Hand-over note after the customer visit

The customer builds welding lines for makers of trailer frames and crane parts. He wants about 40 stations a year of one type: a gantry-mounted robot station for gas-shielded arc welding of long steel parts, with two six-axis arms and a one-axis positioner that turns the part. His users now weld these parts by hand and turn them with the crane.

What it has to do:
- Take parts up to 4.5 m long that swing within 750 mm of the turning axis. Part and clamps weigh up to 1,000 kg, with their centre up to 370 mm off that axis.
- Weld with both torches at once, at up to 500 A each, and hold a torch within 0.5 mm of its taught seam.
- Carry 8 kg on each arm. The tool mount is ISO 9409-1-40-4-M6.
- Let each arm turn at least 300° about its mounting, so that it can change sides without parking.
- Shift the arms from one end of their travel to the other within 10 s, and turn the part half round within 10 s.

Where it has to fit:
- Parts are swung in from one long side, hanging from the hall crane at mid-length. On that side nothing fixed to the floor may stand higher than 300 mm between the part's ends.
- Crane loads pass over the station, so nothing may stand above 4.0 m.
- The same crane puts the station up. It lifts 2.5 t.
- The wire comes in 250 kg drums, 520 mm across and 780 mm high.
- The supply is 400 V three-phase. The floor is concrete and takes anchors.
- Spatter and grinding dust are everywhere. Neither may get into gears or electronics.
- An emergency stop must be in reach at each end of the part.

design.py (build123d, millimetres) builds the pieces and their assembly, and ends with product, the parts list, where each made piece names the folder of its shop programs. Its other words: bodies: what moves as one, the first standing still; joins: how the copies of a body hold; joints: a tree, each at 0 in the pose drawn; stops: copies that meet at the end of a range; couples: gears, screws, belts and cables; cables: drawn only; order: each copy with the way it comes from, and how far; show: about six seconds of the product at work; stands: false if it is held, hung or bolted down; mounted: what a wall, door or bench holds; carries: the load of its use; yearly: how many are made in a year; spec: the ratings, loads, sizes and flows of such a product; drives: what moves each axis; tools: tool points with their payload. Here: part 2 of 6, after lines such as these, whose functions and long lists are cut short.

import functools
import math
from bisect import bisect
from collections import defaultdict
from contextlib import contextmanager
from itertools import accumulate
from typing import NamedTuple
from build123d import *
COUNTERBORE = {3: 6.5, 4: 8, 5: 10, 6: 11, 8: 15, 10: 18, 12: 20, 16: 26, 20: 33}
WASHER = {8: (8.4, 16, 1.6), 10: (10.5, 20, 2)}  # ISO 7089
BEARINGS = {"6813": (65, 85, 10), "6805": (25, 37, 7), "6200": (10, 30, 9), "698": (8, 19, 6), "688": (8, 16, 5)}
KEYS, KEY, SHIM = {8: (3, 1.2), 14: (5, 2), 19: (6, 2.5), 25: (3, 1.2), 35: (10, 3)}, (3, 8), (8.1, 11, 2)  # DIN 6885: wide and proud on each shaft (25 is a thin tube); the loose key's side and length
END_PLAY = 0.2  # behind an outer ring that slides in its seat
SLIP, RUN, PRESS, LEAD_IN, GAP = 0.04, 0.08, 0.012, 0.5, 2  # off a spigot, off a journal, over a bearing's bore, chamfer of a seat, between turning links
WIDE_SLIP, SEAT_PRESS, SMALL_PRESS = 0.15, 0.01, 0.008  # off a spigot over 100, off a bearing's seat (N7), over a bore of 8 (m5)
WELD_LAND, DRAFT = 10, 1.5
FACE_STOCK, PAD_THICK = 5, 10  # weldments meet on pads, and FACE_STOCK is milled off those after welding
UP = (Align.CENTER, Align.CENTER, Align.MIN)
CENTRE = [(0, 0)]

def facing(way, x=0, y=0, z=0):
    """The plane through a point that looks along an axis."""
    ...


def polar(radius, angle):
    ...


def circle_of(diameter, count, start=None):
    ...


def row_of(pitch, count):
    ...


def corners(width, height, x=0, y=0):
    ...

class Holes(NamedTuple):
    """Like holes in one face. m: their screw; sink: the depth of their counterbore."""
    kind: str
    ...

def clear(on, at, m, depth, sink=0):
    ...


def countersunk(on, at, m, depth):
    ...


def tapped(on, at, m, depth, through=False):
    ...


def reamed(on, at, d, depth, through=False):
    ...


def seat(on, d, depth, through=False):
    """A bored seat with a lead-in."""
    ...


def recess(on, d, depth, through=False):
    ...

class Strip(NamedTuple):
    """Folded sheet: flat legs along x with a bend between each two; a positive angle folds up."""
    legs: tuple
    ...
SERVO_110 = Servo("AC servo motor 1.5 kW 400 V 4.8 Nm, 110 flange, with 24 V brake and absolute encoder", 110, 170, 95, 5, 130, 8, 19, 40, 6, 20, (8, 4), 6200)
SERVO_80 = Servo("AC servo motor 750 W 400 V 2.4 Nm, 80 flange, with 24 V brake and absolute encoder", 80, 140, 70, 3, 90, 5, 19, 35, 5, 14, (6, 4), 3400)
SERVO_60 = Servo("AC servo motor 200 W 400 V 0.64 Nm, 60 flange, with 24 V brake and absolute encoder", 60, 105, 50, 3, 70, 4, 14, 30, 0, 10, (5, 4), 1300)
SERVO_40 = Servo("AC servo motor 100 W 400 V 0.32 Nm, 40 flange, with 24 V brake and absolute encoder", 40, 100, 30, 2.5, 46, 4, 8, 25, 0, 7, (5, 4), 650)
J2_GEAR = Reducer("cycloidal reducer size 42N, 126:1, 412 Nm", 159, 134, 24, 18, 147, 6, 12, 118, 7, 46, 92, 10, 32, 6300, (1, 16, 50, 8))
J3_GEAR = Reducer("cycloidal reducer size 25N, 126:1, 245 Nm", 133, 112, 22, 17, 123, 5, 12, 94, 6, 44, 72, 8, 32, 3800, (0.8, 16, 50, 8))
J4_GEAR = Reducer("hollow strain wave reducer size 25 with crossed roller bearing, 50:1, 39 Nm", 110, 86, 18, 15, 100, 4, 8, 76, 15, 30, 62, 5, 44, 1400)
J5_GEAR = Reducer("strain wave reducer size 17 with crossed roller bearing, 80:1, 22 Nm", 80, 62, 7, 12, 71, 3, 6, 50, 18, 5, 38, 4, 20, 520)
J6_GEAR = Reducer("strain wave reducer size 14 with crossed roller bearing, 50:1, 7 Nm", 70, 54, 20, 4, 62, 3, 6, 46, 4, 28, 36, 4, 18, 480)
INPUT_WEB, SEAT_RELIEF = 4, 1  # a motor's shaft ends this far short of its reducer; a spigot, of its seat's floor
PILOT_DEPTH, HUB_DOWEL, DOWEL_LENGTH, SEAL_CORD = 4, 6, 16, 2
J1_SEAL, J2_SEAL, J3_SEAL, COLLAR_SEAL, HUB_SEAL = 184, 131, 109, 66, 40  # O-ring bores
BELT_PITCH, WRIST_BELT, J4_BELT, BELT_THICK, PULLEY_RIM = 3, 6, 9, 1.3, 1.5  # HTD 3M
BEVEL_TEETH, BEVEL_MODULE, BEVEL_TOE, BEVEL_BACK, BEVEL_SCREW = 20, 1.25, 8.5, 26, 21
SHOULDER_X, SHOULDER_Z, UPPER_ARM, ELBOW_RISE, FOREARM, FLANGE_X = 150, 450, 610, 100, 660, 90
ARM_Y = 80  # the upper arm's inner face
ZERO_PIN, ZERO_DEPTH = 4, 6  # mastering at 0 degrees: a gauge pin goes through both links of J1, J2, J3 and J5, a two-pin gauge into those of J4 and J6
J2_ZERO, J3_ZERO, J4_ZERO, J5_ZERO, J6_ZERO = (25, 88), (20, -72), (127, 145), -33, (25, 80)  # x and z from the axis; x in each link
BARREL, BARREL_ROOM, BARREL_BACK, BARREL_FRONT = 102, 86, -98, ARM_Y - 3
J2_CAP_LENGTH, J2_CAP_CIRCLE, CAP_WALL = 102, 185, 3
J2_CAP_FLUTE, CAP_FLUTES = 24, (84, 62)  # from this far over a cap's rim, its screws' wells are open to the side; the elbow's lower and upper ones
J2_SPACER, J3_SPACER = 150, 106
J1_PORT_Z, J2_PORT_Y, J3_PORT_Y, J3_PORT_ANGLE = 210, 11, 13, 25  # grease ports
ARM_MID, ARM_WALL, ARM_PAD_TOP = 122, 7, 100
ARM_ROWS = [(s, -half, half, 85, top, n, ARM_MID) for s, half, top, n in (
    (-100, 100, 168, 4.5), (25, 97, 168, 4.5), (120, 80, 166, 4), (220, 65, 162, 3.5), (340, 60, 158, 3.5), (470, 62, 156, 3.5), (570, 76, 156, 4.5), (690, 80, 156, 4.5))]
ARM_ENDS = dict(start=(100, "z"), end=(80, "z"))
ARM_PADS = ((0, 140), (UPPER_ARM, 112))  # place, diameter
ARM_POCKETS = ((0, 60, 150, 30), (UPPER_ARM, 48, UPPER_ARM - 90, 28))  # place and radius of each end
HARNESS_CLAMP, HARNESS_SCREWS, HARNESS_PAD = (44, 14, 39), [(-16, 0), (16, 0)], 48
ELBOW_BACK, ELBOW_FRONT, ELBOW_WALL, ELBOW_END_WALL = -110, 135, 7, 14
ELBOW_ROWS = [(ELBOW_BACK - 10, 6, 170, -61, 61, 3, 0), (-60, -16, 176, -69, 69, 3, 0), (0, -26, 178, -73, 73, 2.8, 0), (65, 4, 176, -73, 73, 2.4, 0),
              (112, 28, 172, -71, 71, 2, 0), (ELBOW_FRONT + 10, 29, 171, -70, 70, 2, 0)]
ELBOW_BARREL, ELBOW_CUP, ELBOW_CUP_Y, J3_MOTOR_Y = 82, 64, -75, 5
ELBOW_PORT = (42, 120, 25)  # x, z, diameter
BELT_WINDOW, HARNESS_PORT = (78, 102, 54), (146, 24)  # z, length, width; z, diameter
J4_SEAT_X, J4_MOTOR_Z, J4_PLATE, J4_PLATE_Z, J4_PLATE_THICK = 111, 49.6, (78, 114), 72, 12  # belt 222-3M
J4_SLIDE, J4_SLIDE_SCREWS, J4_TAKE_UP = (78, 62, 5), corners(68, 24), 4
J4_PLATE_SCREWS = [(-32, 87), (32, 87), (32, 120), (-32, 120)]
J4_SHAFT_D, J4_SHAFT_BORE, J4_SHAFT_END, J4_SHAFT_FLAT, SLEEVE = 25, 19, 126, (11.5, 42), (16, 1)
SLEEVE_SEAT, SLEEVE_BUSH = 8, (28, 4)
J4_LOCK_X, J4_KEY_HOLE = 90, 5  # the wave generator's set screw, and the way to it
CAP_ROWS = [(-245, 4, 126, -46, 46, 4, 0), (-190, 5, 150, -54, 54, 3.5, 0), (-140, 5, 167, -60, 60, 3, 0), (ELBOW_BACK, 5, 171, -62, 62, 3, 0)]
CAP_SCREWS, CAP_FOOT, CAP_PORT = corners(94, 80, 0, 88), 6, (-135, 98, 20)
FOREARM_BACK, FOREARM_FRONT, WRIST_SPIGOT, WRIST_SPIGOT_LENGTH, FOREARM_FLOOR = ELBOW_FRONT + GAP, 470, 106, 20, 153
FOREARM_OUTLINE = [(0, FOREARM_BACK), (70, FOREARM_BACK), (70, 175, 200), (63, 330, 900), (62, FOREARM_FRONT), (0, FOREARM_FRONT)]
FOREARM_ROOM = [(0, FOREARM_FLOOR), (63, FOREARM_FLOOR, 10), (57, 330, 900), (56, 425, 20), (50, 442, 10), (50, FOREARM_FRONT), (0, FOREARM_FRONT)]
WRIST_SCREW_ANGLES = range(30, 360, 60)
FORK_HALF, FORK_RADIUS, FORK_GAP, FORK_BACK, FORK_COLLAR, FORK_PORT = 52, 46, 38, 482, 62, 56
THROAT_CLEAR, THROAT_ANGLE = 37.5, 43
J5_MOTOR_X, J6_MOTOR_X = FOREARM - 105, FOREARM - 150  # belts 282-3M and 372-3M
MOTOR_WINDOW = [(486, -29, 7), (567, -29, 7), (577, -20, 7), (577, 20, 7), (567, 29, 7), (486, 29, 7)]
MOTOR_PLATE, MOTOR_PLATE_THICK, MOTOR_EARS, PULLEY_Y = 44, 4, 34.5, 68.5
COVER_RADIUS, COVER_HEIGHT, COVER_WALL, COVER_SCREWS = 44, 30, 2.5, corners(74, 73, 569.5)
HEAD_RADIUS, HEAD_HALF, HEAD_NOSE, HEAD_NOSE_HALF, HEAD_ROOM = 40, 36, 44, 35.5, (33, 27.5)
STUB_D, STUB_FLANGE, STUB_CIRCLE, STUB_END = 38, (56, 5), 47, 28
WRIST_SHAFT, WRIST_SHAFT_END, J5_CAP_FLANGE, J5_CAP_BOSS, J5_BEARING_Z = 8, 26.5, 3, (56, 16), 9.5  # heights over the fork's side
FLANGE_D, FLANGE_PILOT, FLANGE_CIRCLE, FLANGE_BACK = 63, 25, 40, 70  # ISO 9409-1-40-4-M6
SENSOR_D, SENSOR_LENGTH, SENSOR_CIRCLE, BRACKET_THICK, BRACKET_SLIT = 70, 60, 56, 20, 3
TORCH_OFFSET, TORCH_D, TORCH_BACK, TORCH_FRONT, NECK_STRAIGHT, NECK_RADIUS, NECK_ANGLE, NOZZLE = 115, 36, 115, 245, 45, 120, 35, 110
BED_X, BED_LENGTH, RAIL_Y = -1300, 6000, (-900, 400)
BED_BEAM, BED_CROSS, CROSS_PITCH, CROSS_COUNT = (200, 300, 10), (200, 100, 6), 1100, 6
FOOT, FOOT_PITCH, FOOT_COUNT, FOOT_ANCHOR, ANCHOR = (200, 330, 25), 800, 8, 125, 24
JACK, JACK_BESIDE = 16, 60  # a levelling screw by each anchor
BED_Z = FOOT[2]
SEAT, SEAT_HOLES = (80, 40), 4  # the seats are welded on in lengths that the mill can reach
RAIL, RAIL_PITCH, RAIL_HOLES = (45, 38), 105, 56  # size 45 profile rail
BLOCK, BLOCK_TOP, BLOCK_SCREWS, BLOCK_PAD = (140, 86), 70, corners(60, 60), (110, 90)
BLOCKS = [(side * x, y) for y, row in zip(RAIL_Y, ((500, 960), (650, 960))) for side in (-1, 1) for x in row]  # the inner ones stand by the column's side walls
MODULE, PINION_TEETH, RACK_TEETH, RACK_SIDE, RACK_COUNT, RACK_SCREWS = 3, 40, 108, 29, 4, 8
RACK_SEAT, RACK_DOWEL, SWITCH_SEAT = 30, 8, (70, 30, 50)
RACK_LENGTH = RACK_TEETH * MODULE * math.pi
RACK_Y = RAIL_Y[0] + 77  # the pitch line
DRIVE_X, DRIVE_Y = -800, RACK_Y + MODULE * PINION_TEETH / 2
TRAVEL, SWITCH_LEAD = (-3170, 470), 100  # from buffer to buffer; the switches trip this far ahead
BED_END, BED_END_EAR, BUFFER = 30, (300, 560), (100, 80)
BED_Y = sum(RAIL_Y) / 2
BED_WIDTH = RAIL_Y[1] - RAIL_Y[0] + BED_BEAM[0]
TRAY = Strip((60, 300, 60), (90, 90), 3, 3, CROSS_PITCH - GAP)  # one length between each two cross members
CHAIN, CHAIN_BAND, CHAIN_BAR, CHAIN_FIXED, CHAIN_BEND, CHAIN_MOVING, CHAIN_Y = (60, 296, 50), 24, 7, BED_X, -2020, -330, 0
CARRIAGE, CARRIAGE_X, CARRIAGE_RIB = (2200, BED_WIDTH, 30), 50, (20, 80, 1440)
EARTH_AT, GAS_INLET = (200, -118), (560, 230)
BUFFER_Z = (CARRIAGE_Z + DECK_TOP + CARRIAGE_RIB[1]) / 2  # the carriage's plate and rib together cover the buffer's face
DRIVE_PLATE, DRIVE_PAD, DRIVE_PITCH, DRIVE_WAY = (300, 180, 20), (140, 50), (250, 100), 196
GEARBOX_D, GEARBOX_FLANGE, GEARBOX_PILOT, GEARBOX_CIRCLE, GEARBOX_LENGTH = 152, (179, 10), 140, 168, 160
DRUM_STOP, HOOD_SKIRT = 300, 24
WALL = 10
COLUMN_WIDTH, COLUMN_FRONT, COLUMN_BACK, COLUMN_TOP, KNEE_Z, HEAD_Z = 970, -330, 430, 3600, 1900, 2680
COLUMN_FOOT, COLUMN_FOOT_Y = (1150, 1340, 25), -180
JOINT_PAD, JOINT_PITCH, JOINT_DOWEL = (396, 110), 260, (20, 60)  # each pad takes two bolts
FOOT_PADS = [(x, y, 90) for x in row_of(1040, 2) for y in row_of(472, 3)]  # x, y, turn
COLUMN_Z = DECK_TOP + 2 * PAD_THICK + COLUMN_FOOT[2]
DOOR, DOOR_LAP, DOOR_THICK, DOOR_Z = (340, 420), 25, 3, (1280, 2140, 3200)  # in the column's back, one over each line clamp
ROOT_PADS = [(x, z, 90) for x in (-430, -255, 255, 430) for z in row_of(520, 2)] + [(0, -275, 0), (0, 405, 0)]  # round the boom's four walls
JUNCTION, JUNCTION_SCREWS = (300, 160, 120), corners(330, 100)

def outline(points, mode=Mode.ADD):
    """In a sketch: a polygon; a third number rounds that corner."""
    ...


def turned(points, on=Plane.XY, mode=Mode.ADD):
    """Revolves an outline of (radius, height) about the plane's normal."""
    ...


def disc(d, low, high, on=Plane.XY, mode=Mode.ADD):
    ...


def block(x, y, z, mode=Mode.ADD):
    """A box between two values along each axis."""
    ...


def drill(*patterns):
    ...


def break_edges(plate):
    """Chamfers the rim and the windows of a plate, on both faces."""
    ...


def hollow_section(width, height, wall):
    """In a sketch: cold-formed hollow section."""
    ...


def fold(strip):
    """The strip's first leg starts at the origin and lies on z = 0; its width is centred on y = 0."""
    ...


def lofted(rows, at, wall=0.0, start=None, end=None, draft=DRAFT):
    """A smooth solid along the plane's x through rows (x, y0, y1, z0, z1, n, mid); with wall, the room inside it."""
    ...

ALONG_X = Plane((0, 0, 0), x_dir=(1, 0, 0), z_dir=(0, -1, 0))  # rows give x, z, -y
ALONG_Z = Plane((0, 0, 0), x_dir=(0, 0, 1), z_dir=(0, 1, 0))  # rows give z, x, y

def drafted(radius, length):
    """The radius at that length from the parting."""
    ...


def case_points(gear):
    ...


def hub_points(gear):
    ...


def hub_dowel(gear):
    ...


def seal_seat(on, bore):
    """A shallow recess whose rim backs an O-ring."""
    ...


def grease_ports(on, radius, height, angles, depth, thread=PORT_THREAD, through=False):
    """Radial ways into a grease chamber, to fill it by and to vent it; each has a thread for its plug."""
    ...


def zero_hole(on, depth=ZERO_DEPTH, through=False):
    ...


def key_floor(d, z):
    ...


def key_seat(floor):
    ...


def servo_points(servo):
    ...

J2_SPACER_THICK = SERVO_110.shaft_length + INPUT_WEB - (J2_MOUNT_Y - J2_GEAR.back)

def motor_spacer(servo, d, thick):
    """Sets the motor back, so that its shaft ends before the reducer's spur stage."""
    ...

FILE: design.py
def make_j2_motor_spacer():
    return motor_spacer(SERVO_110, J2_SPACER, J2_SPACER_THICK)


J2_CAP_SCREWS = clear(facing("+Z", z=J2_CAP_LENGTH), circle_of(J2_CAP_CIRCLE, 4), 4, J2_CAP_LENGTH, J2_CAP_LENGTH - CAP_FOOT)


def make_shoulder_cap():
    r = drafted(BARREL, BARREL_BACK)
    with BuildPart() as cap:
        turned([(0, 0), (r, 0), (r - 6, J2_CAP_LENGTH, 20), (0, J2_CAP_LENGTH)])
        with BuildPart(mode=Mode.SUBTRACT):
            turned([(0, 0), (r - CAP_WALL, 0), (r - 6 - CAP_WALL, J2_CAP_LENGTH - CAP_WALL, 17), (0, J2_CAP_LENGTH - CAP_WALL)])
            with Locations(*J2_CAP_SCREWS.at):
                Cylinder(7, J2_CAP_LENGTH, align=UP, mode=Mode.SUBTRACT)
        drill(J2_CAP_SCREWS)
        with Locations((0, 0, J2_CAP_FLUTE)), PolarLocations(J2_CAP_CIRCLE / 2, 4, 45):
            Box(BARREL, COUNTERBORE[4], J2_CAP_LENGTH, align=(Align.MIN, Align.CENTER, Align.MIN), mode=Mode.SUBTRACT)
    return cap.part


# ================================================================ arm: upper arm
ARM_GEARS = ((0, J2_GEAR), (UPPER_ARM, J3_GEAR))
ARM_SPOTFACES = [recess(facing("+Y", 0, ARM_PAD_TOP + 1, z), gear.hub_circle + WASHER[gear.hub_m][1] + 2, 3) for z, gear in ARM_GEARS]
HARNESS_SEATS = [facing("+Y", 0, ARM_PAD_TOP - 2, z) for _, _, z, _ in ARM_POCKETS]
ARM_SPOTFACES += [recess(on.offset(3), HARNESS_PAD, 3) for on in HARNESS_SEATS]
HARNESS_THREADS = [tapped(on, HARNESS_SCREWS, 4, 7.5) for on in HARNESS_SEATS]
ARM_SEAL_SEATS = [seal_seat(facing("-Y", 0, ARM_Y + PILOT_DEPTH, z), HUB_SEAL) for z, _ in ARM_GEARS]
ARM_ZEROS = [zero_hole(facing("-Y", x, ARM_Y + PILOT_DEPTH, z + axis), ARM_PAD_TOP - ARM_Y - PILOT_DEPTH, True) for (x, z), axis in ((J2_ZERO, 0), (J3_ZERO, UPPER_ARM))]
ARM_SCREWS = [clear(facing("+Y", 0, ARM_PAD_TOP - 2, z), hub_points(gear), gear.hub_m, ARM_PAD_TOP - 2 - ARM_Y - PILOT_DEPTH) for z, gear in ARM_GEARS]
ARM_INNER_CUTS = [cut for z, gear in ARM_GEARS for cut in (
    seat(facing("-Y", 0, ARM_Y, z), gear.hub, PILOT_DEPTH), reamed(facing("-Y", 0, ARM_Y + PILOT_DEPTH, z), hub_dowel(gear), HUB_DOWEL, DOWEL_LENGTH / 2))]


def arm_pockets(top):
    """An open pocket at each end, for the hub screws and the harness."""
    for z0, r0, z1, r1 in ARM_POCKETS:
        lean = math.degrees(math.acos((r0 - r1) / (z1 - z0)))
        with BuildSketch(Plane(ALONG_Z.origin + (0, ARM_MID + 8, 0), ALONG_Z.x_dir, ALONG_Z.z_dir), mode=Mode.PRIVATE) as pocket:
            for z, r in ((z0, r0), (z1, r1)):
                with Locations((z, 0)):
                    Circle(r)
            outline([tuple(Vector(z, 0) + Vector(*polar(r, side * lean)))[:2] for z, r, side in ((z0, r0, 1), (z1, r1, 1), (z1, r1, -1), (z0, r0, -1))])
        extrude(pocket.sketch, top - ARM_MID - 8, taper=DRAFT)


@functools.cache
def upper_arm_skin(stock=0):
    with BuildPart() as skin:
        add(lofted(ARM_ROWS, ALONG_Z, **ARM_ENDS))
        for z, d in ARM_PADS:
            turned([(0, -stock), (d / 2 - stock / 4, -stock), (d / 2 + 6, 24), (0, 24)], facing("+Y", 0, ARM_Y, z))
    return skin.part


@functools.cache
def upper_arm_room(top=175):
    with BuildPart() as room:
        add(lofted(ARM_ROWS, ALONG_Z, ARM_WALL, **ARM_ENDS))
        for z, d in (*ARM_PADS, *((on.origin.Z, HARNESS_PAD + 16) for on in HARNESS_SEATS)):
            turned([(0, 0), (d / 2 + 4, 0), (d / 2 - 6, ARM_PAD_TOP - ARM_Y), (0, ARM_PAD_TOP - ARM_Y)], facing("+Y", 0, ARM_Y, z), Mode.SUBTRACT)
        arm_pockets(top)
    return room.part


def make_upper_arm():
    with BuildPart() as arm:
        add(upper_arm_skin())
        add(upper_arm_room(), mode=Mode.SUBTRACT)
        drill(*ARM_INNER_CUTS, *ARM_SEAL_SEATS, *ARM_SPOTFACES, *ARM_SCREWS, *HARNESS_THREADS, *ARM_ZEROS)
    return arm.part


# ================================================================ arm: elbow
J3_MOUNT_Y = ARM_Y + PILOT_DEPTH - J3_GEAR.front
J3_MOTOR_FACE, J4_SEAT = facing("-Y", y=J3_MOTOR_Y), facing("+X", J4_SEAT_X, 0, ELBOW_RISE)
ELBOW_REAR = Plane((ELBOW_BACK, 0, 0), x_dir=(0, -1, 0), z_dir=(-1, 0, 0))
J3_FLOOR_Y = J3_MOUNT_Y - J3_GEAR.back - SEAT_RELIEF
ELBOW_ARM_CUTS = [recess(facing("+Y", y=BARREL_FRONT), J3_GEAR.flange + 6, BARREL_FRONT - J3_MOUNT_Y), seat(facing("+Y", y=J3_MOUNT_Y), J3_GEAR.spigot, J3_MOUNT_Y - J3_FLOOR_Y),
                  seat(facing("+Y", y=J3_FLOOR_Y), SERVO_80.pilot, J3_FLOOR_Y - J3_MOTOR_Y, True), tapped(facing("+Y", y=J3_MOUNT_Y), case_points(J3_GEAR), J3_GEAR.m, 15)]
ELBOW_HARNESS_HOLE = Holes("drilled", facing("+Y", ELBOW_PORT[0], BARREL_FRONT, ELBOW_PORT[1]), CENTRE, ELBOW_PORT[2], 24)
ELBOW_PORTS = grease_ports(facing("+Y"), drafted(ELBOW_BARREL, J3_PORT_Y), J3_PORT_Y, (90 - J3_PORT_ANGLE, 90 + J3_PORT_ANGLE), ELBOW_BARREL - SERVO_80.pilot / 2 + 2)
ELBOW_KEY_HOLE = Holes("drilled", facing("+Y", J4_LOCK_X, BARREL_FRONT, ELBOW_RISE), CENTRE, J4_KEY_HOLE, 24)
ELBOW_ZEROS = [zero_hole(facing("+Y", J3_ZERO[0], BARREL_FRONT, J3_ZERO[1])), zero_hole(facing("+Z", J4_ZERO[0], 0, ELBOW_ROWS[-2][2]))]
ELBOW_MOTOR_CUTS = [recess(J3_MOTOR_FACE.offset(6), 2 * ELBOW_CUP - 16, 6), seal_seat(J3_MOTOR_FACE, SERVO_80.pilot),
                    tapped(J3_MOTOR_FACE, servo_points(SERVO_80), SERVO_80.m, 12)]
ELBOW_FRONT_CUTS = [recess(J4_SEAT.offset(ELBOW_FRONT - J4_SEAT_X), J4_GEAR.flange + 4, ELBOW_FRONT - J4_SEAT_X), seat(J4_SEAT, J4_GEAR.spigot, 18, True),
                    tapped(J4_SEAT, case_points(J4_GEAR), J4_GEAR.m, 12)]
ELBOW_REAR_CUTS = [tapped(ELBOW_REAR, J4_PLATE_SCREWS + CAP_SCREWS, 4, 10), Holes("drilled", ELBOW_REAR, [(0, HARNESS_PORT[0])], HARNESS_PORT[1], ELBOW_END_WALL + 2)]


@functools.cache
def elbow_skin(stock=0):
    with BuildPart() as skin:
        add(lofted(ELBOW_ROWS, ALONG_X))
        split(bisect_by=ELBOW_REAR.offset(stock), keep=Keep.BOTTOM)
        split(bisect_by=facing("+X", ELBOW_FRONT + stock), keep=Keep.BOTTOM)
        turned([(0, ELBOW_CUP_Y), (ELBOW_CUP + 10, ELBOW_CUP_Y), (ELBOW_BARREL, 0), (drafted(ELBOW_BARREL, BARREL_FRONT + stock), BARREL_FRONT + stock), (0, BARREL_FRONT + stock)], facing("+Y"))
    return skin.part


@functools.cache
def elbow_room(reach=1):
    z, length, width = BELT_WINDOW
    with BuildPart() as room:
        add(lofted(ELBOW_ROWS, ALONG_X, ELBOW_WALL))
        split(bisect_by=ELBOW_REAR.offset(-ELBOW_END_WALL), keep=Keep.BOTTOM)
        split(bisect_by=J4_SEAT.offset(-16), keep=Keep.BOTTOM)
        turned([(0, -90), (ELBOW_CUP + 7, -90), (ELBOW_CUP + 7, 10, 10), (ELBOW_BARREL - 4, 30, 10), (ELBOW_BARREL - 4, 90), (0, 90)], facing("+Y"), Mode.SUBTRACT)
        disc(J4_GEAR.spigot - 8, -20, ELBOW_FRONT - J4_SEAT_X + reach, J4_SEAT)
        with BuildSketch(ELBOW_REAR.offset(reach)):
            with Locations((0, z)):
                SlotOverall(length, width, rotation=90)
        extrude(amount=-reach - ELBOW_END_WALL - 4)
    return room.part


def elbow_cup(mode=Mode.ADD):
    """The well of the J3 motor."""
    turned([(0, 6), (ELBOW_CUP - 3, 6, 3), (ELBOW_CUP, 90), (0, 90)], J3_MOTOR_FACE, mode)


def make_elbow():
    with BuildPart() as elbow:
        add(elbow_skin())
        add(elbow_room(), mode=Mode.SUBTRACT)
        elbow_cup(Mode.SUBTRACT)
        drill(*ELBOW_ARM_CUTS, ELBOW_HARNESS_HOLE, ELBOW_KEY_HOLE, *ELBOW_ZEROS, *ELBOW_PORTS, *ELBOW_MOTOR_CUTS, *ELBOW_FRONT_CUTS, *ELBOW_REAR_CUTS)
    return elbow.part


J3_SPACER_THICK = SERVO_80.shaft_length + INPUT_WEB - (J3_MOUNT_Y - J3_GEAR.back - J3_MOTOR_Y)


def make_j3_motor_spacer():
    return motor_spacer(SERVO_80, J3_SPACER, J3_SPACER_THICK)


J4_PLATE_FIXING = clear(facing("+Z", z=J4_PLATE_THICK), J4_PLATE_SCREWS, 4, J4_PLATE_THICK)
J4_PLATE_CUTS = [seat(facing("-Z", y=ELBOW_RISE), BEARINGS["6805"][1] - SEAT_PRESS, BEARINGS["6805"][2]), recess(facing("-Z", y=ELBOW_RISE, z=BEARINGS["6805"][2]), 33, 1)]
J4_SLIDE_SEAT, J4_SLIDE_FACE = facing("+Z", y=J4_MOTOR_Z, z=J4_PLATE_THICK), facing("+Z", z=J4_SLIDE[2])
J4_PLATE_MOTOR_CUTS = [recess(J4_SLIDE_SEAT, SERVO_60.pilot, J4_PLATE_THICK, True), seat(facing("+Z", y=ELBOW_RISE, z=J4_PLATE_THICK), *SLEEVE_BUSH, True), J4_PLATE_FIXING,
                       tapped(J4_SLIDE_SEAT, J4_SLIDE_SCREWS, 4, J4_PLATE_THICK, True)]
J4_SLIDE_FIXING = clear(J4_SLIDE_FACE, J4_SLIDE_SCREWS, 4, J4_SLIDE[2])
J4_SLIDE_THREADS = tapped(J4_SLIDE_FACE, servo_points(SERVO_60), SERVO_60.m, J4_SLIDE[2], True)


def make_j4_motor_slide():
    """Carries the motor; its slots set the belt's tension."""
    with BuildPart() as slide:
        with BuildSketch():
            RectangleRounded(*J4_SLIDE[:2], 12)
            Circle(SERVO_60.pilot / 2 + 0.1, mode=Mode.SUBTRACT)
            with Locations(*J4_SLIDE_SCREWS):
                SlotCenterToCenter(J4_TAKE_UP, J4_SLIDE_FIXING.d, rotation=90, mode=Mode.SUBTRACT)
        extrude(amount=J4_SLIDE[2])
        drill(J4_SLIDE_THREADS)
    return slide.part


def make_j4_motor_plate():
    with BuildPart() as plate:
        with BuildSketch():
            with Locations((0, J4_PLATE_Z)):
                Rectangle(*J4_PLATE)
            chamfer(vertices().group_by(Axis.Y)[0], 12)
            fillet(vertices().group_by(Axis.Y)[-1], 6)
        extrude(amount=J4_PLATE_THICK)
        drill(*J4_PLATE_CUTS, *J4_PLATE_MOTOR_CUTS)
    return plate.part


J4_SHAFT_LENGTH = J4_SHAFT_END - ELBOW_BACK + BEARINGS["6805"][2]
J4_PULLEY_Z = SERVO_60.shaft_length - J4_SLIDE[2] - J4_PLATE_THICK - J4_BELT / 2 - PULLEY_RIM  # the belt's middle, ahead of the plate
J4_SHAFT_KEY = key_floor(J4_SHAFT_D, BEARINGS["6805"][2] + J4_PULLEY_Z)


def make_j4_shaft():
    """Hollow; its pulley is keyed on, and the flat at its front end drives the wave generator."""
    with BuildPart() as shaft:
        disc(J4_SHAFT_D - SLIP / 2, 0, J4_SHAFT_LENGTH)
        disc(J4_SHAFT_D + PRESS, 0, BEARINGS["6805"][2])
        disc(J4_SHAFT_BORE, 0, J4_SHAFT_LENGTH, mode=Mode.SUBTRACT)
        block((J4_SHAFT_FLAT[0], J4_SHAFT_D), (-J4_SHAFT_D, J4_SHAFT_D), (J4_SHAFT_LENGTH - J4_SHAFT_FLAT[1], J4_SHAFT_LENGTH), Mode.SUBTRACT)
        key_seat(J4_SHAFT_KEY)
    return shaft.part


SLEEVE_X = FOREARM_BACK + PILOT_DEPTH + SLEEVE_SEAT
SLEEVE_LENGTH = SLEEVE_X - ELBOW_BACK + J4_PLATE_THICK


def make_cable_sleeve():
    """Turns with the forearm, and keeps the wrist's leads off the J4 shaft."""
    with BuildPart() as sleeve:
        disc(SLEEVE[0], 0, SLEEVE_LENGTH)
        disc(SLEEVE[0] - 2 * SLEEVE[1], 0, SLEEVE_LENGTH, mode=Mode.SUBTRACT)
    return sleeve.part


def sleeve_bush_outline():
    r, deep, journal, mouth, c = (SLEEVE_BUSH[0] + RUN) / 2, SLEEVE_BUSH[1], SLEEVE[0] / 2 + 0.1, SLEEVE[0] / 2 - SLEEVE[1], LEAD_IN
    return [(journal + 1, -deep), (r - c, -deep), (r, c - deep), (r, 0), (r + 2, 0), (r + 2, deep - c), (r + 2 - c, deep), (mouth + 3, deep), (mouth + 1, deep - 1), (mouth, deep - 2.5),
            (mouth, c), (journal, c), (journal, 1 - deep)]


def make_sleeve_bush():
    """Centres the cable sleeve's tail in the J4 shaft; its bell mouth covers the sleeve's edge."""
    with BuildPart() as bush:
        turned(sleeve_bush_outline())
    return bush.part


ELBOW_CAP_SCREWS = clear(ELBOW_REAR.offset(130), CAP_SCREWS, 4, 130, 130 - CAP_FOOT)


def make_elbow_cap():
    ends = dict(start=(16, "flat"), draft=0)
    with BuildPart() as cap:
        add(lofted(CAP_ROWS, ALONG_X, **ends))
        with BuildPart(mode=Mode.SUBTRACT):
            add(lofted(CAP_ROWS, ALONG_X, CAP_WALL, **ends))
            with BuildSketch(ELBOW_REAR.offset(-2)):
                for y, z in CAP_SCREWS:
                    with Locations((y + math.copysign(12, y), z)):
                        SlotCenterToCenter(24, 14)
            extrude(amount=132, mode=Mode.SUBTRACT)
        drill(ELBOW_CAP_SCREWS)
        for y, z in CAP_SCREWS:
            block((CAP_ROWS[0][0], ELBOW_BACK - CAP_FLUTES[z > CAP_PORT[1]]), (y, 2 * y), [z + side for side in row_of(COUNTERBORE[4], 2)], Mode.SUBTRACT)
        disc(CAP_PORT[2], 40, 70, facing("-Y", CAP_PORT[0], 0, CAP_PORT[1]), Mode.SUBTRACT)
    return cap.part


# ================================================================ arm: forearm and wrist
FOREARM_SCREWS = countersunk(facing("+X", FOREARM_FLOOR), hub_points(J4_GEAR), J4_GEAR.hub_m, FOREARM_FLOOR - FOREARM_BACK - PILOT_DEPTH)
FOREARM_BACK_CUTS = [seat(facing("-X", FOREARM_BACK), J4_GEAR.hub, PILOT_DEPTH), seat(facing("-X", FOREARM_BACK + PILOT_DEPTH), SLEEVE[0] + 0.05, SLEEVE_SEAT),
                     reamed(Plane((FOREARM_BACK + PILOT_DEPTH, 0, 0), (0, 1, 0), (-1, 0, 0)), hub_dowel(J4_GEAR), HUB_DOWEL, DOWEL_LENGTH / 2)]
FOREARM_FRONT_CUTS = [seat(facing("+X", FOREARM_FRONT), WRIST_SPIGOT, 40, True)]
FOREARM_MOUTH = Holes("countersunk", FOREARM_SCREWS.on, CENTRE, SLEEVE[0] - 2 * SLEEVE[1], FOREARM_FLOOR - SLEEVE_X, m=8)
FOREARM_ZERO = zero_hole(facing("+Z", J4_ZERO[1], 0, FOREARM_OUTLINE[1][0]))


def round_wrist(radius):
    """A plane for each of the radial screws that hold the fork in the forearm."""
    x = FOREARM_FRONT - WRIST_SPIGOT_LENGTH / 2
    return [Plane((x, *polar(radius, a)), (1, 0, 0), (0, *polar(1, a))) for a in WRIST_SCREW_ANGLES]


WRIST_SCREWS = [countersunk(on, CENTRE, 5, 10) for on in round_wrist(FORK_COLLAR + 0.1)]


@functools.cache
def forearm_skin():
    with BuildPart() as skin:
        turned(FOREARM_OUTLINE, facing("+X"))
    return skin.part


def make_forearm():
    with BuildPart() as forearm:
        add(forearm_skin())
        turned(FOREARM_ROOM, facing("+X"), Mode.SUBTRACT)
        drill(*FOREARM_BACK_CUTS, *FOREARM_FRONT_CUTS, FOREARM_SCREWS, FOREARM_MOUTH, FOREARM_ZERO, *WRIST_SCREWS)
    return forearm.part


J5_SIDE, J6_SIDE = facing("+Y", y=FORK_HALF), facing("-Y", y=-FORK_HALF)
J5_SEAT, STUB_SEAT = facing("+Y", FOREARM, FORK_HALF), facing("-Y", FOREARM, -FORK_HALF)
FORK_J5_CUTS = [seat(J5_SEAT, J5_GEAR.spigot, FORK_HALF - FORK_GAP + 1, True), tapped(J5_SEAT, case_points(J5_GEAR), J5_GEAR.m, 9),
                tapped(J5_SIDE, COVER_SCREWS + [(J5_MOTOR_X, z) for z in (-MOTOR_EARS, MOTOR_EARS)], 3, 9)]
FORK_J6_CUTS = [seat(STUB_SEAT, STUB_D, FORK_HALF - FORK_GAP + 1, True), tapped(STUB_SEAT, circle_of(STUB_CIRCLE, 4), 4, 9), zero_hole(facing("-Y", FOREARM + J5_ZERO, -FORK_HALF), FORK_HALF - FORK_GAP, True),
                tapped(J6_SIDE, COVER_SCREWS + [(J6_MOTOR_X, z) for z in (-MOTOR_EARS, MOTOR_EARS)], 3, 9)]
FORK_BACK_CUTS = [recess(facing("-X", FOREARM_FRONT - WRIST_SPIGOT_LENGTH), FORK_PORT, 40, True)]
FORK_RADIAL_CUTS = [tapped(on, CENTRE, 5, 13) for on in round_wrist(WRIST_SPIGOT / 2)]


def fork_body(half):
    with BuildSketch(Plane.XZ, mode=Mode.PRIVATE) as side:
        outline([(FORK_BACK, -FORK_RADIUS), (FOREARM, -FORK_RADIUS), (FOREARM, FORK_RADIUS), (FORK_BACK, FORK_RADIUS), (FORK_BACK - 1.5, 0)])
        with Locations((FOREARM, 0)):
            Circle(FORK_RADIUS)
    extrude(side.sketch, half, both=True)


def fork_collar(back):
    turned([(0, back), (FORK_COLLAR, back), (FORK_COLLAR, FORK_BACK + 2, 12), (FORK_RADIUS - 4, J5_MOTOR_X - 15), (0, J5_MOTOR_X - 15)], facing("+X"))


def fork_gap():
    """The room in which the head swings: a wedge at the throat, drafted cheeks."""
    apex, high = FOREARM - THROAT_CLEAR / math.sin(math.radians(THROAT_ANGLE)), FORK_COLLAR + 8
    back, wide = apex - high / math.tan(math.radians(THROAT_ANGLE)), 2 * FORK_GAP - drafted(FORK_GAP, high)
    with BuildPart(mode=Mode.PRIVATE) as gap:
        with BuildSketch(Plane.XZ):
            outline([(apex, 0), (back, -high), (FOREARM + high, -high), (FOREARM + high, high), (back, high)])
        extrude(amount=FORK_HALF, both=True)
        with BuildSketch(Plane.YZ):
            outline([(FORK_GAP, 0), (wide, high), (-wide, high), (-FORK_GAP, 0), (-wide, -high), (wide, -high)])
        extrude(amount=FOREARM + high, mode=Mode.INTERSECT)
    add(gap.part, mode=Mode.SUBTRACT)


def make_wrist_fork():
    back, r = FOREARM_FRONT - WRIST_SPIGOT_LENGTH, (WRIST_SPIGOT - WIDE_SLIP) / 2
    with BuildPart() as fork:
        fork_body(FORK_HALF)
        fork_collar(FOREARM_FRONT)
        for side in (-1, 1):
            block((FORK_BACK - 2, FOREARM), (side * FORK_HALF, side * 70), (-70, 70), Mode.SUBTRACT)
        turned([(0, back), (r - LEAD_IN, back), (r, back + LEAD_IN), (r, FOREARM_FRONT), (0, FOREARM_FRONT)], facing("+X"))
        fork_gap()
        with BuildSketch(Plane.XZ):
            outline(MOTOR_WINDOW)
        extrude(amount=FORK_HALF, both=True, mode=Mode.SUBTRACT)
        drill(*FORK_J5_CUTS, *FORK_J6_CUTS, *FORK_BACK_CUTS, *FORK_RADIAL_CUTS)
    return fork.part


PLATE_TOP = facing("+Z", z=MOTOR_PLATE_THICK)
WRIST_MOTOR_SCREWS = clear(PLATE_TOP, circle_of(SERVO_40.circle, 2, 45), SERVO_40.m, MOTOR_PLATE_THICK)
WRIST_PLATE_SCREWS = clear(PLATE_TOP, [(0, -MOTOR_EARS), (0, MOTOR_EARS)], 3, MOTOR_PLATE_THICK)


def make_wrist_motor_plate():
    """Its slots set the belt's tension."""
    with BuildPart() as plate:
        with BuildSketch() as shape:
            RectangleRounded(MOTOR_PLATE, MOTOR_PLATE, 3)
            RectangleRounded(16, 2 * MOTOR_EARS + 11, 3)
            Circle(SERVO_40.pilot / 2 + 0.1, mode=Mode.SUBTRACT)
            with Locations(*WRIST_PLATE_SCREWS.at):
                SlotCenterToCenter(3, WRIST_PLATE_SCREWS.d, mode=Mode.SUBTRACT)
        extrude(amount=MOTOR_PLATE_THICK)
        drill(WRIST_MOTOR_SCREWS)
    return plate.part


WRIST_COVER_SCREWS = clear(facing("+Z", z=COVER_HEIGHT), COVER_SCREWS, 3, COVER_HEIGHT, COVER_HEIGHT - CAP_FOOT)


def cover_shape(inset):
    r, back = COVER_RADIUS - inset, FORK_BACK + 1 + inset
    with BuildPart(mode=Mode.PRIVATE) as shape:
        with BuildSketch():
            outline([(back, -r, 14 - inset), (FOREARM, -r), (FOREARM, r), (back, r, 14 - inset)])
            with Locations((FOREARM, 0)):
                Circle(r)
        extrude(amount=COVER_HEIGHT - inset)
        fillet(shape.edges().group_by(Axis.Z)[-1], 12 - inset)
    return shape.part


def make_wrist_cover():
    with BuildPart() as cover:
        add(cover_shape(0))
        with BuildPart(mode=Mode.SUBTRACT):
            add(cover_shape(COVER_WALL))
            with Locations(*COVER_SCREWS):
                Cylinder(5.5, COVER_HEIGHT, align=UP, mode=Mode.SUBTRACT)
        drill(WRIST_COVER_SCREWS)
    return cover.part


J5_HUB_Y = FORK_HALF - J5_GEAR.hub_back
J5_INPUT_SEAT = seat(facing("+Y", y=J5_HUB_Y), BEARINGS["688"][1], BEARINGS["688"][2])
J6_BEARING_X, J6_FLOOR_X = BEVEL_BACK + SHIM[2], HEAD_NOSE - J6_GEAR.back - SEAT_RELIEF
HEAD_J5_CUTS = [seat(facing("+Y", y=HEAD_HALF), J5_GEAR.hub, HEAD_HALF - J5_HUB_Y), J5_INPUT_SEAT, recess(J5_INPUT_SEAT.on.offset(-J5_INPUT_SEAT.depth), J5_INPUT_SEAT.d - 3, SEAT_RELIEF),
                tapped(facing("+Y", y=J5_HUB_Y), hub_points(J5_GEAR), J5_GEAR.hub_m, 10)]
# the J5 reducer's bearing locates the head; the stub's bearing slides in its seat
HEAD_STUB_CUTS = [seat(facing("-Y", y=-HEAD_HALF), BEARINGS["6805"][1], HEAD_HALF - STUB_END + SEAT_RELIEF), recess(facing("-Y", y=-STUB_END), HEAD_ROOM[0], STUB_END + 17), zero_hole(facing("-Y", J5_ZERO, -HEAD_HALF))]

HEAD_NOSE_CUTS = [seat(facing("+X", HEAD_NOSE), J6_GEAR.spigot, HEAD_NOSE - J6_FLOOR_X), seat(facing("+X", J6_FLOOR_X), BEARINGS["6200"][1] - SEAT_PRESS, J6_FLOOR_X - J6_BEARING_X),
                  recess(facing("+X", J6_BEARING_X), HEAD_ROOM[1], J6_BEARING_X), tapped(facing("+X", HEAD_NOSE), case_points(J6_GEAR), J6_GEAR.m, 8)]
HEAD_ZERO = zero_hole(facing("+Z", J6_ZERO[0], 0, HEAD_RADIUS - 1), ZERO_DEPTH + 1)


def head_outline():
    """In a sketch: round at the back, tapering to the nose."""
    touch = math.degrees(math.atan2(HEAD_NOSE_HALF, HEAD_NOSE) + math.acos(HEAD_RADIUS / math.hypot(HEAD_NOSE, HEAD_NOSE_HALF)))
    Circle(HEAD_RADIUS)
    outline([polar(HEAD_RADIUS, -touch), (HEAD_NOSE, -HEAD_NOSE_HALF), (HEAD_NOSE, HEAD_NOSE_HALF), polar(HEAD_RADIUS, touch)])


def make_wrist_head():
    with BuildPart() as head:
        with BuildSketch(Plane.XZ):
            head_outline()
        extrude(amount=HEAD_HALF, both=True)
        drill(*HEAD_J5_CUTS, *HEAD_STUB_CUTS, *HEAD_NOSE_CUTS, HEAD_ZERO)
    return head.part


J5_CAP_SCREWS = clear(facing("+Z", z=J5_GEAR.thick + J5_CAP_FLANGE), case_points(J5_GEAR), J5_GEAR.m, J5_CAP_FLANGE)


def j5_cap_outline():
    (_, seat_d, wide), (boss, top), foot, c = BEARINGS["688"], J5_CAP_BOSS, J5_GEAR.thick, LEAD_IN
    r, spigot, room, tip, floor = J5_GEAR.flange / 2, (J5_GEAR.hub + RUN - SLIP) / 2, J5_GEAR.hub / 2 - 2, J5_GEAR.front + c, J5_BEARING_Z + wide + END_PLAY
    return [(room, tip), (spigot - c, tip), (spigot, tip + c), (spigot, foot), (r, foot), (r, foot + J5_CAP_FLANGE - c), (r - c, foot + J5_CAP_FLANGE), (boss / 2, foot + J5_CAP_FLANGE), (boss / 2, top - c),
            (boss / 2 - c, top), (seat_d / 2 - 1.5, top), (seat_d / 2 - 1.5, floor), (seat_d / 2, floor), (seat_d / 2, J5_BEARING_Z + c), (seat_d / 2 + c, J5_BEARING_Z), (room, J5_BEARING_Z)]


def make_j5_bearing_cap():
    """Centred in the reducer's case; its bearing takes the belt's pull off the wave generator."""
    with BuildPart() as cap:
        turned(j5_cap_outline())
        drill(J5_CAP_SCREWS)
    return cap.part


STUB_SCREWS = clear(facing("+Z", z=STUB_FLANGE[1]), circle_of(STUB_CIRCLE, 4), 4, STUB_FLANGE[1])
STUB_TIP = STUB_END - FORK_HALF


def stub_outline():
    (bore, _, wide), (_, seat_d, seat_wide), (flange, top), c = BEARINGS["6805"], BEARINGS["698"], STUB_FLANGE, LEAD_IN
    r, journal, neck, seat_d = (STUB_D - SLIP) / 2, (bore + PRESS) / 2, FORK_GAP - FORK_HALF, seat_d - SEAT_PRESS
    return [(seat_d / 2 + c, STUB_TIP), (journal - c, STUB_TIP), (journal, STUB_TIP + c), (journal, STUB_TIP + wide), (14, STUB_TIP + wide), (14, neck), (r - c, neck), (r, neck + c), (r, 0),
            (flange / 2, 0), (flange / 2, top - c), (flange / 2 - c, top), (seat_d / 2 + c, top), (seat_d / 2, top - c), (seat_d / 2, top - seat_wide), (8.25, top - seat_wide), (8.25, STUB_TIP + seat_wide),
            (seat_d / 2, STUB_TIP + seat_wide), (seat_d / 2, STUB_TIP + c)]


def make_stub_axle():
    """Carries the head's second bearing outside, and the J6 cross shaft inside."""
    with BuildPart() as stub:
        turned(stub_outline())
        drill(STUB_SCREWS)
    return stub.part


WRIST_PULLEY_Z, CROSS_SHAFT_Z = PULLEY_Y - FORK_HALF + PULLEY_RIM + WRIST_BELT / 2, BEVEL_TOE + 1 - FORK_HALF  # the belts' middle and the shaft's inner end, from the fork's side
CROSS_SHAFT_LENGTH = WRIST_SHAFT_END - CROSS_SHAFT_Z
CROSS_SHAFT_KEYS = [key_floor(WRIST_SHAFT, z - CROSS_SHAFT_Z) for z in (BEVEL_SCREW - FORK_HALF, WRIST_PULLEY_Z)]


def cross_shaft_outline():
    r, c = (WRIST_SHAFT + SMALL_PRESS) / 2, LEAD_IN
    return [(0, 0), (r - c, 0), (r, c), (r, CROSS_SHAFT_LENGTH - c), (r - c, CROSS_SHAFT_LENGTH), (0, CROSS_SHAFT_LENGTH)]


def make_cross_shaft():
    with BuildPart() as shaft:
        turned(cross_shaft_outline())
        for floor in CROSS_SHAFT_KEYS:
            key_seat(floor)
    return shaft.part


FLANGE_THICK, FLANGE_RECESS = FLANGE_X - FLANGE_BACK, HEAD_NOSE + J6_GEAR.front - FLANGE_BACK
FLANGE_FACE = facing("+Z", z=FLANGE_THICK)
FLANGE_SCREWS = clear(FLANGE_FACE, hub_points(J6_GEAR), J6_GEAR.hub_m, FLANGE_THICK - FLANGE_RECESS, 6)
FLANGE_CUTS = [FLANGE_SCREWS, tapped(FLANGE_FACE, circle_of(FLANGE_CIRCLE, 4), 6, 12), reamed(FLANGE_FACE, [(FLANGE_CIRCLE / 2, 0)], HUB_DOWEL, DOWEL_LENGTH / 2)]
FLANGE_ZERO = zero_hole(facing("+Y", 0, FLANGE_D / 2, J6_ZERO[1] - FLANGE_BACK))


def flange_outline():
    r, hub, pilot, c = FLANGE_D / 2, J6_GEAR.hub / 2, FLANGE_PILOT / 2, LEAD_IN
    seat_r, floor, well = BEARINGS["688"][1] / 2, FLANGE_RECESS + BEARINGS["688"][2] + END_PLAY, FLANGE_THICK - 6
    return [(hub + c, 0), (r - c, 0), (r, c), (r, FLANGE_THICK - 1), (r - 1, FLANGE_THICK), (pilot + c, FLANGE_THICK), (pilot, FLANGE_THICK - c), (pilot, well), (seat_r - 1.5, well), (seat_r - 1.5, floor),
            (seat_r, floor), (seat_r, FLANGE_RECESS + c), (seat_r + c, FLANGE_RECESS), (hub, FLANGE_RECESS), (hub, c)]


def make_tool_flange():
    """Holds the front bearing of the J6 wave generator; the one in the head locates it, and takes the mitre gear's thrust."""
    with BuildPart() as flange:
        turned(flange_outline())
        drill(*FLANGE_CUTS, FLANGE_ZERO)
    return flange.part


BRACKET_SCREWS = clear(facing("+Z", z=BRACKET_THICK), circle_of(SENSOR_CIRCLE, 4, 0), 5, BRACKET_THICK, 6)
CLAMP_Y, CLAMP_HALF = -TORCH_OFFSET - TORCH_D / 2 - 13, 14
CLAMP_SCREW = clear(facing("+X", CLAMP_HALF, CLAMP_Y, BRACKET_THICK / 2), CENTRE, 6, CLAMP_HALF)
CLAMP_THREAD = tapped(facing("-X", -CLAMP_HALF, CLAMP_Y, BRACKET_THICK / 2), CENTRE, 6, CLAMP_HALF, True)
BRACKET_SEAT = seat(facing("+Z", y=-TORCH_OFFSET, z=BRACKET_THICK), TORCH_D, BRACKET_THICK, True)


def bracket_outline():
    Circle(SENSOR_D / 2)
    with Locations((0, -TORCH_OFFSET)):
        Circle(TORCH_D / 2 + 9)
    outline([(-CLAMP_HALF, 0), (-CLAMP_HALF, CLAMP_Y - 9, 3), (CLAMP_HALF, CLAMP_Y - 9, 3), (CLAMP_HALF, 0)])
    fillet(vertices().filter_by(lambda v: v.Y > CLAMP_Y and abs(abs(v.X) - CLAMP_HALF) < 0.01), 7)


def make_torch_bracket():
    """Its slit eye clamps the torch."""
    with BuildPart() as bracket:
        with BuildSketch():
            bracket_outline()
        extrude(amount=BRACKET_THICK)
        drill(BRACKET_SEAT, BRACKET_SCREWS, CLAMP_SCREW, CLAMP_THREAD)
        block((-BRACKET_SLIT / 2, BRACKET_SLIT / 2), (-TORCH_OFFSET, CLAMP_Y - 10), (0, BRACKET_THICK), Mode.SUBTRACT)
    return bracket.part


# ================================================================ track
SEAT_TOP = facing("+Z", z=SEAT[1])
RAIL_POINTS = [(x, 0) for x in row_of(RAIL_PITCH, RAIL_HOLES)]
RACK_HOLE_Y = RACK_Y + MODULE - RACK_SIDE + 11
RACK_X = [DRIVE_X + (sum(TRAVEL) / 2 // (MODULE * math.pi)) * MODULE * math.pi + x for x in row_of(RACK_LENGTH, RACK_COUNT)]
RACK_POINTS = row_of(RACK_LENGTH / RACK_SCREWS, RACK_SCREWS)
SWITCH_Y, SWITCH_SCREWS = 62, [(-25, 0), (25, 0)]
SEAT_PITCH, RACK_SEAT_PITCH = SEAT_HOLES * RAIL_PITCH, RACK_LENGTH / 2
RACK_SEAT_Y = RACK_Y - MODULE - GAP - RACK_SEAT / 2  # it ends short of the pinion's tips
RACK_BACK = RACK_Y + MODULE - RACK_SIDE - RACK_SEAT_Y
RAIL_THREADS = tapped(SEAT_TOP, [(x, 0) for x in row_of(RAIL_PITCH, SEAT_HOLES)], 12, 24)
RACK_SEAT_CUTS = [tapped(SEAT_TOP, [(x, RACK_HOLE_Y - RACK_SEAT_Y) for x in row_of(RACK_LENGTH / RACK_SCREWS, RACK_SCREWS // 2)], 8, 18),
                  reamed(SEAT_TOP, [(0, RACK_HOLE_Y - RACK_SEAT_Y)], RACK_DOWEL, 14)]
SWITCH_THREADS = tapped(facing("+Z", z=SWITCH_SEAT[2]), SWITCH_SCREWS, 5, 14)


def make_bed_beam():
    with BuildPart() as beam:
        with BuildSketch(Plane.YZ):
            hollow_section(*BED_BEAM)
        extrude(amount=BED_LENGTH / 2, both=True)
    return beam.part


def make_bed_cross_member():
    with BuildPart() as member:
        with BuildSketch(Plane.YZ):
            hollow_section(*BED_CROSS)
        extrude(amount=BED_WIDTH / 2 - BED_BEAM[0], both=True)
    return member.part


FOOT_HOLE = clear(facing("+Z", z=FOOT[2]), [(0, FOOT_ANCHOR)], ANCHOR, FOOT[2])
FOOT_JACK = tapped(facing("+Z", z=FOOT[2]), [(JACK_BESIDE, FOOT_ANCHOR)], JACK, FOOT[2], True)


def make_bed_foot():
    with BuildPart() as foot:
        with BuildSketch():
            RectangleRounded(*FOOT[:2], 15)
        extrude(amount=FOOT[2])
        break_edges(foot)
        drill(FOOT_HOLE, FOOT_JACK)
    return foot.part


END_FACE = facing("+Z", z=BED_END)
JUNCTION_AT, END_PORT = (400, 230), (CHAIN_Y - BED_Y, 160, 280, 70)
BED_END_CUTS = [tapped(END_FACE, [(0, BUFFER_Z), GAS_INLET], 12, BED_END, True),
                tapped(END_FACE, [(u - JUNCTION_AT[0], v + JUNCTION_AT[1]) for u, v in JUNCTION_SCREWS], 6, 18)]


def make_bed_end():
    """Closes the beams; its ear carries a buffer."""
    half, top, (ear, ear_top) = BED_WIDTH / 2 + WELD_LAND, BED_Z + BED_BEAM[1] + WELD_LAND, BED_END_EAR
    with BuildPart() as end:
        with BuildSketch():
            outline([(-half, BED_Z - WELD_LAND), (half, BED_Z - WELD_LAND), (half, top, 15), (ear, top, 15), (ear / 3, ear_top, 15), (-ear / 3, ear_top, 15), (-ear, top, 15), (-half, top, 15)])
            with Locations(END_PORT[:2]):
                RectangleRounded(*END_PORT[2:], 20, mode=Mode.SUBTRACT)
        extrude(amount=BED_END)
        break_edges(end)
        drill(*BED_END_CUTS)
    return end.part


def milled_seat(pitch, width, holes, shoulder=None):
    """One length of a seat; beyond the shoulder the bar keeps its full height."""
    with BuildPart() as bar:
        Box(pitch - GAP, width, SEAT[1], align=UP)
        if shoulder:
            block(row_of(pitch - GAP, 2), (-width / 2, shoulder), (SEAT[1], SEAT[1] + FACE_STOCK))
        drill(*holes)
    return bar.part


def make_front_rail_seat():
    """The master rail lies against its shoulder."""
    return milled_seat(SEAT_PITCH, SEAT[0], [RAIL_THREADS], -RAIL[0] / 2)


def make_rear_rail_seat():
    """Its rail is set parallel to the master rail as it is screwed down."""
    return milled_seat(SEAT_PITCH, SEAT[0], [RAIL_THREADS])


def make_rack_seat():
    return milled_seat(round(RACK_SEAT_PITCH), RACK_SEAT, RACK_SEAT_CUTS, RACK_BACK)


def make_switch_seat():
    """Holds a limit switch close under the carriage plate, which is its target."""
    with BuildPart() as bar:
        Box(*SWITCH_SEAT, align=UP)
        drill(SWITCH_THREADS)
    return bar.part


PAD_TOP = facing("+Z", z=PAD_THICK)
BLOCK_PAD_HOLES = clear(PAD_TOP, BLOCK_SCREWS, 10, PAD_THICK)
DRIVE_PAD_HOLES = clear(PAD_TOP, [(x, 0) for x in row_of(DRIVE_PITCH[1], 2)], 12, PAD_THICK)
JOINT_PAD_CUTS = [clear(PAD_TOP, [(x, 0) for x in row_of(JOINT_PITCH, 2)], 20, PAD_THICK), reamed(PAD_TOP, CENTRE, JOINT_DOWEL[0], PAD_THICK, True)]


def milled_pad(size, *holes):
    with BuildPart() as pad:
        Box(*size, PAD_THICK, align=UP)
        drill(*holes)
    return pad.part


def make_block_pad():
    return milled_pad(BLOCK_PAD, BLOCK_PAD_HOLES)


def make_drive_pad():
    return milled_pad(DRIVE_PAD, DRIVE_PAD_HOLES)


def make_joint_pad():
    return milled_pad(JOINT_PAD, *JOINT_PAD_CUTS)


def joint_bolts(pads):
    return [(x + u, y + v) for x, y, turn in pads for u, v in circle_of(JOINT_PITCH, 2, turn)]


FOOT_DOWELS, ROOT_DOWELS = [FOOT_PADS[k][:2] for k in (0, -1)], [ROOT_PADS[k][:2] for k in (1, 7)]
TRAY_DEEP, TRAY_WIDE = TRAY.legs[0] + TRAY.radius + TRAY.thick, TRAY.legs[1] + 2 * (TRAY.radius + TRAY.thick)
CHAIN_SIDES = row_of(CHAIN[1] - CHAIN_BAND, 2)
TRAY_HOLES = clear(facing("-X", TRAY_DEEP - TRAY.thick, 0, TRAY_WIDE / 2), [(0, y) for y in CHAIN_SIDES], 6, TRAY.thick)


def make_cable_tray():
    """The holes of the middle length take the chain's bracket; in the others they drain."""
    with BuildPart() as tray:
        fold(TRAY)
        drill(TRAY_HOLES)
    return tray.part


CARRIAGE_TOP = facing("+Z", z=CARRIAGE[2])
CARRIAGE_BLOCK_SCREWS = clear(CARRIAGE_TOP, [(x + u, y + v) for x, y in BLOCKS for u, v in BLOCK_SCREWS], 10, CARRIAGE[2])
CARRIAGE_DRIVE_SCREWS = clear(CARRIAGE_TOP, corners(*DRIVE_PITCH, DRIVE_X, DRIVE_Y), 12, CARRIAGE[2])
EARTH_THREAD, COLUMN_SEAT = tapped(facing("-Z", *EARTH_AT), CENTRE, 8, 16), facing("+Z", 0, COLUMN_FOOT_Y, CARRIAGE[2])
CARRIAGE_CUTS = [CARRIAGE_BLOCK_SCREWS, CARRIAGE_DRIVE_SCREWS, EARTH_THREAD, tapped(COLUMN_SEAT, joint_bolts(FOOT_PADS), 20, CARRIAGE[2], True),
                 reamed(COLUMN_SEAT, FOOT_DOWELS, JOINT_DOWEL[0], CARRIAGE[2], True), tapped(facing("-Z"), [(CHAIN_MOVING, y - CHAIN_Y) for y in CHAIN_SIDES], 6, 15)]
RISER_WAY = (CHAIN_MOVING + 240, CHAIN_Y, 260, 300)  # where the cables rise into the column


def make_carriage_plate():
    """It is lifted by eyebolts in the threads for the column."""
    with BuildPart() as plate:
        with BuildSketch():
            with Locations((CARRIAGE_X, BED_Y)):
                RectangleRounded(*CARRIAGE[:2], 20)
            with Locations(RISER_WAY[:2]):
                RectangleRounded(*RISER_WAY[2:], 40, mode=Mode.SUBTRACT)
            with Locations((DRIVE_X, DRIVE_Y)):
                Circle(DRIVE_WAY / 2, mode=Mode.SUBTRACT)
        extrude(amount=CARRIAGE[2])
        break_edges(plate)
        drill(*CARRIAGE_CUTS)
    return plate.part


def make_carriage_rib():
    with BuildPart() as rib:
        Box(CARRIAGE_RIB[0], CARRIAGE_RIB[2], CARRIAGE_RIB[1], align=UP)
    return rib.part


def make_drum_stop():
    with BuildPart() as stop:
        Box(CARRIAGE_RIB[0], DRUM_STOP, CARRIAGE_RIB[1], align=UP)
    return stop.part


DRIVE_FACE = facing("+Z", z=DRIVE_PLATE[2])
GEARBOX_SEAT = seat(DRIVE_FACE, GEARBOX_PILOT, DRIVE_PLATE[2], True)
DRIVE_PLATE_THREADS = [tapped(DRIVE_FACE, corners(*DRIVE_PITCH), 12, DRIVE_PLATE[2], True), tapped(DRIVE_FACE, circle_of(GEARBOX_CIRCLE, 12), 6, DRIVE_PLATE[2], True)]


def make_drive_plate():
    """Hangs under the carriage, so that the pinion sits close to the gearbox's bearings; the play round its screws sets the backlash."""
    with BuildPart() as plate:
        Box(*DRIVE_PLATE, align=UP)
        drill(GEARBOX_SEAT, *DRIVE_PLATE_THREADS)
    return plate.part


# ================================================================ column
COLUMN_INSIDE = COLUMN_WIDTH - 2 * WALL
COLUMN_WALL_TOP = COLUMN_TOP - WALL
FRONT_LEAN = 6
COLUMN_FRONT_STRIP = Strip((KNEE_Z - COLUMN_Z, 781), (-FRONT_LEAN,), 20, WALL, COLUMN_INSIDE)
COLUMN_FOOT_BOLTS = clear(facing("+Z", z=COLUMN_FOOT[2]), joint_bolts(FOOT_PADS), 20, COLUMN_FOOT[2])
COLUMN_FOOT_DOWELS = reamed(COLUMN_FOOT_BOLTS.on, FOOT_DOWELS, JOINT_DOWEL[0], COLUMN_FOOT[2], True)
DOOR_SCREWS = clear(facing("+Z", z=DOOR_THICK), [(x, y) for x in row_of(DOOR[0] + DOOR_LAP, 2) for y in row_of(DOOR[1] / 2 - DOOR_LAP, 3)], 6, DOOR_THICK)
